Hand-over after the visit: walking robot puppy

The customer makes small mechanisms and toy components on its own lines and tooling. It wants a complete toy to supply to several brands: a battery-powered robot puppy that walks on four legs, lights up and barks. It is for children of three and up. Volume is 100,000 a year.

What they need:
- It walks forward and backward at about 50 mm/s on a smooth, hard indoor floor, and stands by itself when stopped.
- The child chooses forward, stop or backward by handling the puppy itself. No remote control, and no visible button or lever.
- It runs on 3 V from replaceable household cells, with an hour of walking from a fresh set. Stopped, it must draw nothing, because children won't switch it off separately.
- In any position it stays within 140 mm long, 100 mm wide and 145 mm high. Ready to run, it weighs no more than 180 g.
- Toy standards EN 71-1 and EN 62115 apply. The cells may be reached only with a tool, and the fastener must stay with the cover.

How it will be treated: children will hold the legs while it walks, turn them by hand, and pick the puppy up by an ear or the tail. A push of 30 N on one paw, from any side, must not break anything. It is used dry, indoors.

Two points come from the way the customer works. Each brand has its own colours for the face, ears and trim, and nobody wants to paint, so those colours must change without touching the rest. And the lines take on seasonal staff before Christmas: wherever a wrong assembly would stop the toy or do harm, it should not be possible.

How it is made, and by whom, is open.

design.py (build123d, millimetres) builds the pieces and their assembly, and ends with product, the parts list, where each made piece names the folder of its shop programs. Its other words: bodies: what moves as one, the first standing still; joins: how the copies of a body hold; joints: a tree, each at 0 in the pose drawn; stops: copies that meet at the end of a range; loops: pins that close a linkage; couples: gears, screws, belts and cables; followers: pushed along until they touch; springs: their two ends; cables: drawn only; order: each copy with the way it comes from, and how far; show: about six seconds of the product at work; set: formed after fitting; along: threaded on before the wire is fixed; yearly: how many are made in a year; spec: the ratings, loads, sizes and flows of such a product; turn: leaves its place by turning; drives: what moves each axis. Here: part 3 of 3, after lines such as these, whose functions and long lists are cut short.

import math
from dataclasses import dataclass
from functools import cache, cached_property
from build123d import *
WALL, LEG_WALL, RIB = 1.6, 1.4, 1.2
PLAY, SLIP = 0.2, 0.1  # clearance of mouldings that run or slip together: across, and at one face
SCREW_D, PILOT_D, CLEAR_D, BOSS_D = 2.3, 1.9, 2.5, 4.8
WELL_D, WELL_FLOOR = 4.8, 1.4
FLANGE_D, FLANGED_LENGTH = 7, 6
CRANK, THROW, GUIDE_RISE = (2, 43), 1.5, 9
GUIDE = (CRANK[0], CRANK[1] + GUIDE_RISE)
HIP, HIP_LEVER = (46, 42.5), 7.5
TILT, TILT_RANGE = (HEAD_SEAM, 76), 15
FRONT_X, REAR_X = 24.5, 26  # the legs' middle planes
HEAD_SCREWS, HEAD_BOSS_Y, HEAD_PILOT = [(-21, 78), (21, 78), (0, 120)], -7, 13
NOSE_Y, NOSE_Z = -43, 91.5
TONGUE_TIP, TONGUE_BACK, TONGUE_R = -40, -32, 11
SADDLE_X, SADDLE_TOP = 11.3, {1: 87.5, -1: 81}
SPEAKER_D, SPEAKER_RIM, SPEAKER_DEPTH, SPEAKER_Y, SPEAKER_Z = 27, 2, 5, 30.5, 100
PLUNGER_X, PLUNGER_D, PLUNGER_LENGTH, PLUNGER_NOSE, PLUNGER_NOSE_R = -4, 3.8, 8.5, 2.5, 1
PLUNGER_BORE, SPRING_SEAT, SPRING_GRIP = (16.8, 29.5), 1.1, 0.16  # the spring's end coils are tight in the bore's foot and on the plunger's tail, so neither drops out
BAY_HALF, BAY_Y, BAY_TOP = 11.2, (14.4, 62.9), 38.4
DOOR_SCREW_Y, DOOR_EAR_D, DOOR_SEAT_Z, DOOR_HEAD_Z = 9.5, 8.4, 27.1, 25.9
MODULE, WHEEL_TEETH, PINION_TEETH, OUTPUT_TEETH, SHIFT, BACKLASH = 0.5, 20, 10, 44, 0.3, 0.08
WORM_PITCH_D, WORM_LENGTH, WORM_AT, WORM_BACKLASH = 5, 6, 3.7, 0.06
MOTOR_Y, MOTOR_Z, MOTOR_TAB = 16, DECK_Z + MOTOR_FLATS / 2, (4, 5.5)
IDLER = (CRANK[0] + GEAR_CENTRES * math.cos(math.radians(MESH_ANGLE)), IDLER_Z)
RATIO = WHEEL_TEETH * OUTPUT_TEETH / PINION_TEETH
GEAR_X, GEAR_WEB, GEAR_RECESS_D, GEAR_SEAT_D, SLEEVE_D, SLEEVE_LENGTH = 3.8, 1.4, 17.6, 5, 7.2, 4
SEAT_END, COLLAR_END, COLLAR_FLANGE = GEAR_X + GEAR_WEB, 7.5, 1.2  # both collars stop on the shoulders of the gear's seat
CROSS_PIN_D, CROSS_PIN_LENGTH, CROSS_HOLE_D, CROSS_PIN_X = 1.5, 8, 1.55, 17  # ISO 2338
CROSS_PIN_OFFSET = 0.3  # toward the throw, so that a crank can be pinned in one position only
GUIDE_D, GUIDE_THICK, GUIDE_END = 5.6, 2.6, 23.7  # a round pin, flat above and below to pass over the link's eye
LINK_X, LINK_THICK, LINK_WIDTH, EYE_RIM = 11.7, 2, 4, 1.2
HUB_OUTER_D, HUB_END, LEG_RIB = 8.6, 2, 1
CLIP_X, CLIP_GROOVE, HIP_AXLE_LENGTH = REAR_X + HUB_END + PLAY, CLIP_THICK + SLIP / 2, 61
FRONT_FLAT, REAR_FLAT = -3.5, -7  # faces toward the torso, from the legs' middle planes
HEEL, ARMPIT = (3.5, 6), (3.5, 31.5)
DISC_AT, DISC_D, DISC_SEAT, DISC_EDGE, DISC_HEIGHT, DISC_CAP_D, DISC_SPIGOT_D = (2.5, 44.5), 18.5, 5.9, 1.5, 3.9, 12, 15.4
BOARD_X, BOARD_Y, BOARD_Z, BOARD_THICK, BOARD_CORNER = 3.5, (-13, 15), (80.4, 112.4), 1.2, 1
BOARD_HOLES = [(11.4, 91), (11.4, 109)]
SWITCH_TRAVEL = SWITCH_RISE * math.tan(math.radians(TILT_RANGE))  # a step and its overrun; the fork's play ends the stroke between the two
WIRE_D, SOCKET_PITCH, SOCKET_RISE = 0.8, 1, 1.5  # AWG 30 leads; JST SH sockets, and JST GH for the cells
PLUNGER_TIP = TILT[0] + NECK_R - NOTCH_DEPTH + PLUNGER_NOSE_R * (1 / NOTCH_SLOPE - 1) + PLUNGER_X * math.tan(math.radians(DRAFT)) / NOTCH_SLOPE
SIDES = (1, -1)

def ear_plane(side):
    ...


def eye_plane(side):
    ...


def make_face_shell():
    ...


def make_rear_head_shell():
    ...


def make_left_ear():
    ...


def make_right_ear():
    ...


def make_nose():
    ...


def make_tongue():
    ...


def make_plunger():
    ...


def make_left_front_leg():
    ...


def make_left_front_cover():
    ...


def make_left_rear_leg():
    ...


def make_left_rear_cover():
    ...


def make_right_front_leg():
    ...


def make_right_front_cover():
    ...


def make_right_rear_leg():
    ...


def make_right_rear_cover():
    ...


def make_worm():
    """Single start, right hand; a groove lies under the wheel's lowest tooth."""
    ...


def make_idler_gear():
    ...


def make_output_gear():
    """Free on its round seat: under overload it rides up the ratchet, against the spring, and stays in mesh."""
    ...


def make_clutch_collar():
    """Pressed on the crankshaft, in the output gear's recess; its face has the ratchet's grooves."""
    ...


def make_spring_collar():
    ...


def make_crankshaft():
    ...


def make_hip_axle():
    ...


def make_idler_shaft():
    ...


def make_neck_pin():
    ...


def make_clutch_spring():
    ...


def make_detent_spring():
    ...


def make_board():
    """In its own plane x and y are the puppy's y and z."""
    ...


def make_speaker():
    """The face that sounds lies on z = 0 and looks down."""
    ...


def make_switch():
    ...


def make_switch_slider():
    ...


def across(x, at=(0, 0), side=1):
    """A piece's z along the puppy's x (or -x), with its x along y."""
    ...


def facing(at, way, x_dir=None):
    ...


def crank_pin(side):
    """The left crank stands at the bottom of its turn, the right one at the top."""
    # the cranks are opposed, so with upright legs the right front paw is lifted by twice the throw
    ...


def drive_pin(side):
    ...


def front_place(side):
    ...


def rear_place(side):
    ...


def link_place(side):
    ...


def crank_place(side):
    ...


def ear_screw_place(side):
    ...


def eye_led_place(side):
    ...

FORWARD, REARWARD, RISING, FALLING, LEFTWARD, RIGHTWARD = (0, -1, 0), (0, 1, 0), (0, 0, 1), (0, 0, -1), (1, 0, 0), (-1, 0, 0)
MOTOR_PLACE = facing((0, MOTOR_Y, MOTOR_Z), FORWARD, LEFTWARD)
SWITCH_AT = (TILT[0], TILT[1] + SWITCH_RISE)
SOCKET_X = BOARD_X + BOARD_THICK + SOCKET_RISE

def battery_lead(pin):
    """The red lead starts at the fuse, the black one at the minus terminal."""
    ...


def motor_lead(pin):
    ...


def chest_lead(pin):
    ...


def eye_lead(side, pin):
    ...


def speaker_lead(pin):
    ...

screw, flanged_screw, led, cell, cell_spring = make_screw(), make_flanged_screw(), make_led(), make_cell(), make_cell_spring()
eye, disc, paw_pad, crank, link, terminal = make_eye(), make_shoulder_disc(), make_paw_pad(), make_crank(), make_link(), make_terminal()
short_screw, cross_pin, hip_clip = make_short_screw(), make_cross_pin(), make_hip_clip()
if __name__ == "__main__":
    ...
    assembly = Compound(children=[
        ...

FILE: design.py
        MOTOR_PLACE * Pos(0, 0, WORM_AT) * make_worm(),  # Worm-1
        across(0, IDLER) * make_idler_shaft(),  # Idler shaft-1
        across(0, IDLER) * make_idler_gear(),  # Idler gear-1
        across(0, CRANK) * make_crankshaft(),  # Crankshaft-1
        across(GEAR_X, CRANK) * make_output_gear(),  # Output gear-1
        across(SEAT_END, CRANK) * make_clutch_collar(),  # Clutch collar-1
        across(COLLAR_FLANGE - COLLAR_END, CRANK) * make_clutch_spring(),  # Clutch spring-1
        across(-COLLAR_END, CRANK) * make_spring_collar(),  # Spring collar-1
        *[crank_place(s) * crank for s in SIDES],  # Crank
        *[crank_place(s) * facing((-CROSS_PIN_LENGTH / 2, -CROSS_PIN_OFFSET, CROSS_PIN_X), LEFTWARD) * cross_pin for s in SIDES],  # Cross pin
        *[link_place(s) * link for s in SIDES],  # Link
        front_place(1) * make_left_front_leg(),  # Left front leg-1
        front_place(1) * make_left_front_cover(),  # Left front cover-1
        front_place(-1) * make_right_front_leg(),  # Right front leg-1
        front_place(-1) * make_right_front_cover(),  # Right front cover-1
        *[front_place(s) * paw_pad for s in SIDES],  # Paw pad
        *[front_place(s) * across(-s * WELL_FLOOR, HEEL, -s) * screw for s in SIDES],  # Heel screw
        *[front_place(s) * across(-s * WELL_FLOOR, ARMPIT, -s) * short_screw for s in SIDES],  # Shoulder screw
        *[front_place(s) * across(s * DISC_SEAT, DISC_AT, s) * disc for s in SIDES],  # Shoulder disc
        *[across(s * (FRONT_X + HUB_END + PLAY), crank_pin(s), s) * flanged_screw for s in SIDES],  # Crank screw
        rear_place(1) * make_left_rear_leg(),  # Left rear leg-1
        rear_place(1) * make_left_rear_cover(),  # Left rear cover-1
        rear_place(-1) * make_right_rear_leg(),  # Right rear leg-1
        rear_place(-1) * make_right_rear_cover(),  # Right rear cover-1
        across(0, HIP) * make_hip_axle(),  # Hip axle-1
        *[facing((s * CLIP_X, *HIP), (s, 0, 0), FALLING) * hip_clip for s in SIDES],  # Hip clip
        across(0, TILT) * make_neck_pin(),  # Neck pin-1
        across(BOARD_X) * make_board(),  # Board-1
        *[across(BOARD_X + BOARD_THICK, at) * screw for at in BOARD_HOLES],  # Board screw
        across(BOARD_X + BOARD_THICK, SWITCH_AT) * make_switch(),  # Switch-1
        across(BOARD_X + BOARD_THICK, SWITCH_AT) * make_switch_slider(),  # Switch slider-1
        Pos() * make_face_shell(),  # Face shell-1
        Pos() * make_rear_head_shell(),  # Rear head shell-1
        *[facing((x, HEAD_BOSS_Y + WELL_FLOOR, z), REARWARD) * screw for x, z in HEAD_SCREWS],  # Head screw
        ear_plane(1).location * make_left_ear(),  # Left ear-1
        ear_plane(-1).location * make_right_ear(),  # Right ear-1
        *[ear_screw_place(s) * flanged_screw for s in SIDES],  # Ear screw
        *[eye_plane(s).location * eye for s in SIDES],  # Eye
        *[eye_led_place(s) * led for s in SIDES],  # Eye LED
        Pos() * make_nose(),  # Nose-1
        Pos() * make_tongue(),  # Tongue-1
        facing((0, TONGUE_BACK + RIB, NOSE_Z), REARWARD) * screw,  # Nose screw-1
        facing((0, SPEAKER_Y, SPEAKER_Z), FORWARD, LEFTWARD) * make_speaker(),  # Speaker-1
        facing((PLUNGER_X, PLUNGER_TIP, TILT[1]), REARWARD) * make_plunger(),  # Plunger-1
        facing((PLUNGER_X, PLUNGER_TIP + PLUNGER_LENGTH, TILT[1]), REARWARD) * make_detent_spring(),  # Detent spring-1
    ])


def moulded(folder, material, finish):
    return {"folder": folder, "material": material, "finish": finish}


def tapping(length):
    return [{"male": True, "d": SCREW_D, "pitch": -0.8, "from": [0, 0, 0], "to": [0, 0, -length]}]


def put(copy, way, travel):
    return {"put": [copy], "from": list(way), "travel": travel}


def group(name, first, *steps):
    return {"group": name, "steps": [{"put": first if isinstance(first, list) else [first]}, *steps]}


def hinge(name, on, x, at, **more):
    return {"name": name, "type": "hinge", "on": on, "moves": name, "at": [x, *at], "axis": [1, 0, 0], **more}


WHITE, BLACK, NATURAL, BLUE = "#f4f3f0 plastic", "#24242a plastic", "#ece9dc plastic", "#1c8ae6 translucent plastic"
HANDS = [(1, "left", 1), (-1, "right", 2)]  # side, its name, and the number of its copies
OUT = {1: LEFTWARD, -1: RIGHTWARD}
SMALL_SCREW = {"bought": "TAPPING 2.3x8"}
FLANGED_SCREW = {"bought": "flanged tapping screw 2.3 x 6, flange 7", "material": "steel", "finish": "zinc steel", "grams": 0.45, "threads": tapping(FLANGED_LENGTH)}
MOTOR = {"bought": "brushed DC motor, size 130 with knurled shaft, 3 V 0.3 A, 9000 rpm", "material": "steel", "finish": "zinc steel"}
SWITCH = {"bought": "slide switch 2P3T, 13 x 5.6 x 4, 2 mm a step with 0.2 overrun, pins on 2 x 2.5 mm, 6 V 1 A", "material": "steel"}
LED = {"bought": "LED 3 mm blue, 2.7 V at 5 mA", "material": "epoxy", "finish": "clear", "grams": 0.1}

product = {
    "name": "Walking robot puppy",
    "yearly": 100000,
    "spec": {"grams": 161, "volts": 3},
    "pieces": {
        "Lower torso": moulded("lower_torso", "ABS", WHITE),
        "Upper torso": moulded("upper_torso", "ABS", WHITE),
        "Battery door": moulded("battery_door", "ABS", WHITE),
        "Chest lens": moulded("chest_lens", "PC", BLUE),
        "Left tail half": moulded("left_tail", "ABS", WHITE),
        "Right tail half": moulded("right_tail", "ABS", WHITE),
        "Left gearbox half": moulded("left_gearbox", "ABS", WHITE),
        "Right gearbox half": moulded("right_gearbox", "ABS", WHITE),
        "Worm": moulded("worm", "acetal (POM)", NATURAL),
        "Idler gear": moulded("idler_gear", "PA6", NATURAL),
        "Output gear": moulded("output_gear", "acetal (POM)", NATURAL),
        "Clutch collar": moulded("clutch_collar", "acetal (POM)", NATURAL),
        "Spring collar": moulded("spring_collar", "acetal (POM)", NATURAL),
        "Crank": moulded("crank", "acetal (POM)", NATURAL),
        "Link": moulded("link", "acetal (POM)", NATURAL),
        **{f"{hand.title()} {end} {half}": moulded(f"{hand}_{end}_{half}", "ABS", WHITE) for _, hand, _ in HANDS for end in ("front", "rear") for half in ("leg", "cover")},
        "Paw pad": moulded("paw_pad", "TPE", "#e6e4e0 plastic"),
        "Shoulder disc": moulded("shoulder_disc", "ABS", BLACK),
        "Face shell": moulded("face_shell", "ABS", WHITE),
        "Rear head shell": moulded("rear_head_shell", "ABS", WHITE),
        "Left ear": moulded("left_ear", "ABS", BLACK),
        "Right ear": moulded("right_ear", "ABS", BLACK),
        "Eye": moulded("eye", "PC", BLUE),
        "Nose": moulded("nose", "ABS", "#1d1412 plastic"),
        "Tongue": moulded("tongue", "ABS", "#ee3b3b plastic"),
        "Plunger": moulded("plunger", "acetal (POM)", NATURAL),
        "Crankshaft": {"folder": "crankshaft", "material": "bolt steel 23MnB4", "finish": "steel"},
        "Hip axle": {"folder": "hip_axle", "material": "bolt steel 23MnB4", "finish": "steel"},
        "Idler shaft": {"folder": "idler_shaft", "material": "cold-heading steel C10C", "finish": "steel"},
        "Neck pin": {"folder": "neck_pin", "material": "cold-heading steel C10C", "finish": "steel"},
        "Terminal": {"folder": "terminal", "material": "steel DC01", "finish": "nickel", "set": True},
        "Bridge": {"folder": "bridge", "material": "steel DC01", "finish": "nickel", "set": True},
        "Cell spring": {"folder": "cell_spring", "material": "spring steel", "finish": "nickel"},
        "Clutch spring": {"folder": "clutch_spring", "material": "spring steel", "finish": "steel"},
        "Detent spring": {"folder": "detent_spring", "material": "spring steel", "finish": "steel"},
        "Board": {"folder": "board", "material": "FR4", "finish": "green plastic"},
        "Motor": {**MOTOR, "grams": 15},
        "Motor shaft": {**MOTOR, "grams": 0.8},
        "Motor capacitor": {"bought": "ceramic capacitor 100 nF 50 V", "material": "ceramic", "finish": "#c98a2b plastic", "grams": 0.1},
        "Speaker": {"bought": "speaker 27 x 5, 8 ohm 0.25 W", "material": "steel", "finish": "black plastic", "grams": 4},
        "Switch": {**SWITCH, "finish": "zinc steel", "grams": 0.6},
        "Switch slider": {**SWITCH, "finish": "black plastic", "grams": 0.1},
        "Fuse": {"bought": "resettable PTC fuse, radial, 7 x 2.6, 0.75 A hold, 16 V", "material": "epoxy", "finish": "#d9a62e plastic", "grams": 0.2},
        "Chest LED": LED,
        "Eye LED": LED,
        "Cell": {"bought": "CELL AAA"},
        "Door screw": {"bought": "ISO7045 M2.5x5"},
        "Door screw retainer": {"bought": "nylon retaining washer for M2.5, 5 x 0.3", "material": "PA6", "finish": NATURAL, "grams": 0.01},  # keeps the screw in the door
        "Door nut": {"bought": "ISO4032 M2.5"},
        **{f"{place} screw": SMALL_SCREW for place in ("Torso", "Gearbox", "Heel", "Board", "Head", "Nose")},
        **{f"{place} screw": FLANGED_SCREW for place in ("Crank", "Ear")},
        "Shoulder screw": {"bought": "TAPPING 2.3x6"},
        "Cross pin": {"bought": "ISO2338 1.5x8"},
        "Hip clip": {"bought": "DIN6799 3.2"},
    },
    "bodies": {
        "torso": ["Lower torso-1"],
        "crankshaft": ["Crankshaft-1", "Output gear-1", "Clutch collar-1", "Clutch spring-1", "Spring collar-1", *[f"{piece}-{n}" for piece in ("Crank", "Cross pin", "Crank screw") for n in (1, 2)]],
        "idler": ["Idler gear-1"],
        "rotor": ["Motor shaft-1", "Worm-1"],
        **{f"{hand} front leg": [f"{hand.title()} front cover-1", f"{hand.title()} front leg-1", f"Paw pad-{n}", f"Heel screw-{n}", f"Shoulder screw-{n}", f"Shoulder disc-{n}"] for _, hand, n in HANDS},
        **{f"{hand} rear leg": [f"{hand.title()} rear cover-1", f"{hand.title()} rear leg-1"] for _, hand, _ in HANDS},
        **{f"{hand} link": [f"Link-{n}"] for _, hand, n in HANDS},
        "head": [
            *["Face shell-1", "Rear head shell-1", "Head screw-1", "Head screw-2", "Head screw-3", "Left ear-1", "Right ear-1", "Ear screw-1", "Ear screw-2"],
            *["Eye-1", "Eye-2", "Eye LED-1", "Eye LED-2", "Nose-1", "Tongue-1", "Nose screw-1", "Speaker-1", "Detent spring-1"],
        ],
        "plunger": ["Plunger-1"],
        "switch": ["Switch slider-1"],
    },

    "joins": [
        ["Worm-1", "Motor shaft-1", "press"],
        *[[copy, "Crankshaft-1", "press"] for copy in ("Clutch collar-1", "Spring collar-1")],
        *[[f"Cross pin-{n}", f"Crank-{n}", "press"] for _, _, n in HANDS],
        ["Hip axle-1", "Right gearbox half-1", "press"],
        *[[f"Hip clip-{n}", "Hip axle-1", "snap"] for _, _, n in HANDS],
        ["Idler shaft-1", "Right gearbox half-1", "press"],
        ["Neck pin-1", "Right gearbox half-1", "press"],
        *[[copy, "Lower torso-1", "stake"] for copy in ("Terminal-1", "Terminal-2", "Bridge-1")],  # their tabs are folded over the deck, not upset
        ["Cell spring-1", "Bridge-1", "solder"],
        ["Cell spring-2", "Terminal-2", "solder"],
        ["Fuse-1", "Terminal-1", "solder"],
        ["Motor capacitor-1", "Motor-1", "solder"],
        ["Switch-1", "Board-1", "solder"],
        ["Chest LED-1", "Chest lens-1", "glue"],
        ["Left tail half-1", "Right tail half-1", "glue"],
        *[[f"{hand.title()} tail half-1", "Upper torso-1", "glue"] for _, hand, _ in HANDS],  # round the tang and all over the tail's base
        # the haunches have no cap, so the rear shells are cemented on for good over the hip clips
        *[[f"{hand.title()} rear leg-1", f"{hand.title()} rear cover-1", "glue"] for _, hand, _ in HANDS],
        *[[f"Shoulder disc-{n}", f"{hand.title()} front leg-1", "snap"] for _, hand, n in HANDS],
        *[[f"Eye-{n}", "Face shell-1", "glue"] for _, _, n in HANDS],
        *[[f"Eye LED-{n}", f"Eye-{n}", "glue"] for _, _, n in HANDS],
        *[[f"{hand.title()} ear-1", "Face shell-1", "glue"] for _, hand, _ in HANDS],  # until the rear shell shuts their pegs in
        ["Speaker-1", "Rear head shell-1", "glue"],
        ["Detent spring-1", "Rear head shell-1", "press"],
        ["Rear head shell-1", "Face shell-1", "press"],
    ],
    "joints": [
        hinge("crankshaft", "torso", 0, CRANK),
        hinge("idler", "torso", 0, IDLER),
        {"name": "rotor", "type": "hinge", "on": "torso", "moves": "rotor", "at": [0, MOTOR_Y, MOTOR_Z], "axis": list(FORWARD)},
        *[hinge(f"{hand} front leg", "crankshaft", s * FRONT_X, crank_pin(s)) for s, hand, _ in HANDS],
        *[hinge(f"{hand} link", "crankshaft", s * (LINK_X + LINK_THICK / 2), crank_pin(s)) for s, hand, _ in HANDS],
        *[hinge(f"{hand} rear leg", "torso", s * (REAR_X + REAR_FLAT), HIP) for s, hand, _ in HANDS],
        hinge("head", "torso", 0, TILT, range=[-TILT_RANGE, TILT_RANGE], holds_by=["Plunger-1", "Right gearbox half-1"]),
        # the plunger's range only covers its working stroke: without the neck it hangs on its spring
        {"name": "plunger", "type": "slide", "on": "head", "moves": "plunger", "at": [PLUNGER_X, PLUNGER_BORE[0], TILT[1]], "axis": list(REARWARD), "range": [0, 1]},
        {"name": "switch", "type": "slide", "on": "torso", "moves": "switch", "at": [SOCKET_X, *SWITCH_AT], "axis": list(FORWARD), "range": [-SWITCH_TRAVEL, SWITCH_TRAVEL]},
    ],
    "stops": [
        {"joint": "head", "at": TILT_RANGE, "between": ["Face shell-1", "Right gearbox half-1"]},
        {"joint": "head", "at": -TILT_RANGE, "between": ["Rear head shell-1", "Right gearbox half-1"]},
    ],
    "loops": [
        *[{"type": "slot", "between": [f"{hand} front leg", "torso"], "at": [s * (GUIDE_END - 1), *GUIDE], "axis": [1, 0, 0], "along": [0, 0, 1]} for s, hand, _ in HANDS],
        *[{"between": [f"{hand} link", f"{hand} rear leg"], "at": [s * (LINK_X + LINK_THICK / 2), *drive_pin(s)], "axis": [1, 0, 0]} for s, hand, _ in HANDS],
        {"type": "slot", "between": ["head", "switch"], "at": [SADDLE_X + RIB / 2, *SWITCH_AT], "axis": [1, 0, 0], "along": [0, 0, 1]},
    ],
    "couples": [
        {"follows": "idler", "drive": "crankshaft", "ratio": -OUTPUT_TEETH / PINION_TEETH, "between": ["Idler gear-1", "Output gear-1"]},
        {"follows": "rotor", "drive": "idler", "ratio": WHEEL_TEETH, "between": ["Worm-1", "Idler gear-1"]},
    ],
    "followers": [{"joint": "plunger", "between": ["Plunger-1", "Right gearbox half-1"], "toward": -1}],
    "springs": [{"copy": "Detent spring-1", "from": ["head", [PLUNGER_X, PLUNGER_BORE[1], TILT[1]]], "to": ["plunger", [PLUNGER_X, PLUNGER_TIP + PLUNGER_LENGTH, TILT[1]]]}],
    # 0.5 mN m at 9000 rpm through 88:1 at 35%; the greased clutch slips at the peak, about half the motor's stall
    "drives": [{"joint": "crankshaft", "by": ["Motor-1", "Motor shaft-1"], "rated": 0.015, "peak": 0.025, "speed": round(9000 * 6 / RATIO)}],
    # Main rail: 3 V from two AAA cells in series, 0.35 A walking and 0.9 A at the start, by the battery pair to J1.
    # The resettable fuse (0.75 A) stands on the plus terminal, ahead of every lead; D2 trips it if the cells are put in the wrong way round.
    # Light rail: 3.3 V, 20 mA, stepped up from the main rail by U2, so that U1 and the blue LEDs work until the cells are flat.
    # The head's switch SW1 is the only sensor and the stop: centred, it cuts the rail; its second pole gives U1 the direction.
    # Motor: H-bridge Q2 to Q5 (4 A), by the motor pair from J2. Speaker: the voice chip U1 through Q1, by the speaker pair from J6.
    # Chest and eye LEDs: U1 through a resistor each, by their pairs from J3, J4 and J5. There is no brake, encoder or fan.
    # Each pair is soldered to its part under a dab of hot-melt, and ends in a keyed plug; neither is drawn
    # Only the three LEDs, whose pins are alike, share a plug (JST SH, 2 ways); the motor's has 3 ways, the speaker's 4, and the cells' is a JST GH.
    "cables": [
        {"d": WIRE_D, "finish": f"{colours[pin < 0]} plastic", "through": [[body, list(at), list(way)] for body, at, way in lead(pin)]}
        for colours, lead in [
            (("red", "black"), battery_lead),
            (("yellow", "blue"), motor_lead),
            (("orange", "grey"), chest_lead),
            (("orange", "grey"), lambda pin: eye_lead(1, pin)),
            (("orange", "grey"), lambda pin: eye_lead(-1, pin)),
            (("white", "green"), speaker_lead),
        ]
        for pin in SIDES
    ],
    "order": [
        group("motor", ["Motor-1", "Motor shaft-1"], put("Worm-1", FORWARD, 10), put("Motor capacitor-1", RISING, 10)),
        group("clutch", "Crankshaft-1", put("Clutch collar-1", LEFTWARD, 25), *[put(copy, RIGHTWARD, 30) for copy in ("Output gear-1", "Clutch spring-1", "Spring collar-1")]),
        *[group(f"{hand} crank", f"Crank-{n}", put(f"Link-{n}", OUT[-s], 10)) for s, hand, n in HANDS],
        group(
            "gearbox",
            "Right gearbox half-1",
            *[put(copy, LEFTWARD, 50) for copy in ("Hip axle-1", "Idler shaft-1", "@motor", "Idler gear-1", "@clutch", "Left gearbox half-1")],
            *[put(f"Gearbox screw-{n}", RIGHTWARD, 20) for n in (1, 2)],
            *[step for s, hand, n in HANDS for step in (put(f"@{hand} crank", OUT[s], 25), put(f"Cross pin-{n}", FORWARD, 20))],
        ),
        group("bridge", "Bridge-1", put("Cell spring-1", REARWARD, 10)),
        group("minus terminal", "Terminal-2", put("Cell spring-2", FORWARD, 10)),
        group("chest light", "Chest lens-1", put("Chest LED-1", REARWARD, 10)),
        group("tail", "Left tail half-1", put("Right tail half-1", RIGHTWARD, 10)),
        group("back", "Upper torso-1", put("@tail", RISING, 20)),
        *[group(f"{hand} foreleg", f"{hand.title()} front cover-1", put(f"Paw pad-{n}", OUT[s], 15), put(f"{hand.title()} front leg-1", OUT[s], 15), *[put(f"{place} screw-{n}", OUT[-s], 20) for place in ("Heel", "Shoulder")]) for s, hand, n in HANDS],
        group("circuit", "Board-1", {"put": ["Switch-1", "Switch slider-1"], "from": list(LEFTWARD), "travel": 10}),
        *[group(f"{hand} eye", f"Eye-{n}", put(f"Eye LED-{n}", REARWARD, 15)) for _, hand, n in HANDS],
        *[group(f"{hand} ear", f"{hand.title()} ear-1", put(f"Ear screw-{n}", -ear_plane(s).z_dir, 15)) for s, hand, n in HANDS],
        group(
            "face",
            "Face shell-1",
            *[put(f"@{hand} eye", REARWARD, 45) for _, hand, _ in HANDS],
            put("Nose-1", FORWARD, 20),
            *[put(copy, REARWARD, 50) for copy in ("Tongue-1", "Nose screw-1", "@left ear", "@right ear")],
        ),
        group("nape", "Rear head shell-1", *[put(copy, FORWARD, 45) for copy in ("Speaker-1", "Detent spring-1", "Plunger-1")]),
        {"put": ["Lower torso-1"]},
        put("Door nut-1", RISING, 25),
        *[put(copy, FALLING, 25) for copy in ("@bridge", "Terminal-1", "@minus terminal")],
        put("Fuse-1", RISING, 15),
        put("@gearbox", RISING, 25),
        put("@chest light", RISING, 20),
        # the rear legs go on while their links are in view; the leads then go into grips and duct, their plugs standing up inside the neck's outline
        *[step for s, hand, n in HANDS for step in (put(f"{hand.title()} rear cover-1", OUT[s], 25), put(f"Hip clip-{n}", RISING, 15), put(f"{hand.title()} rear leg-1", OUT[s], 15))],
        put("@back", RISING, 80),
        *[put(f"Torso screw-{n}", FALLING, 40) for n in (1, 2, 3)],
        *[step for s, hand, n in HANDS for step in (put(f"@{hand} foreleg", OUT[s], 25), put(f"Crank screw-{n}", OUT[s], 20), put(f"Shoulder disc-{n}", OUT[s], 10))],
        put("Neck pin-1", RIGHTWARD, 30),
        *[put(copy, LEFTWARD, 20) for copy in ("@circuit", "Board screw-1", "Board screw-2")],
        put("@face", FORWARD, 50),
        put("@nape", REARWARD, 30),
        *[put(f"Head screw-{n}", REARWARD, 55) for n in (1, 2, 3)],
        *[put(f"Cell-{n}", FALLING, 20) for n in (1, 2)],
        put("Door screw retainer-1", FALLING, 15),
        {"put": ["Battery door-1"], "turn": {"at": [0, BAY_Y[1] + RIB, DOOR_SEAT_Z - 1], "axis": [1, 0, 0], "angle": 26}, "from": list(FALLING), "travel": 15},
        put("Door screw-1", FALLING, 15),
    ],
    "show": [
        {"move": {"head": TILT_RANGE}, "seconds": 0.6},
        {"light": True, "seconds": 0.3},
        {"move": {"crankshaft": 1440}, "seconds": 2.4, "steady": True},
        {"move": {"head": -TILT_RANGE}, "seconds": 0.8},
        {"move": {"crankshaft": 360}, "seconds": 1.8, "steady": True},
        {"move": {"head": 0}, "seconds": 0.5},
    ],
}
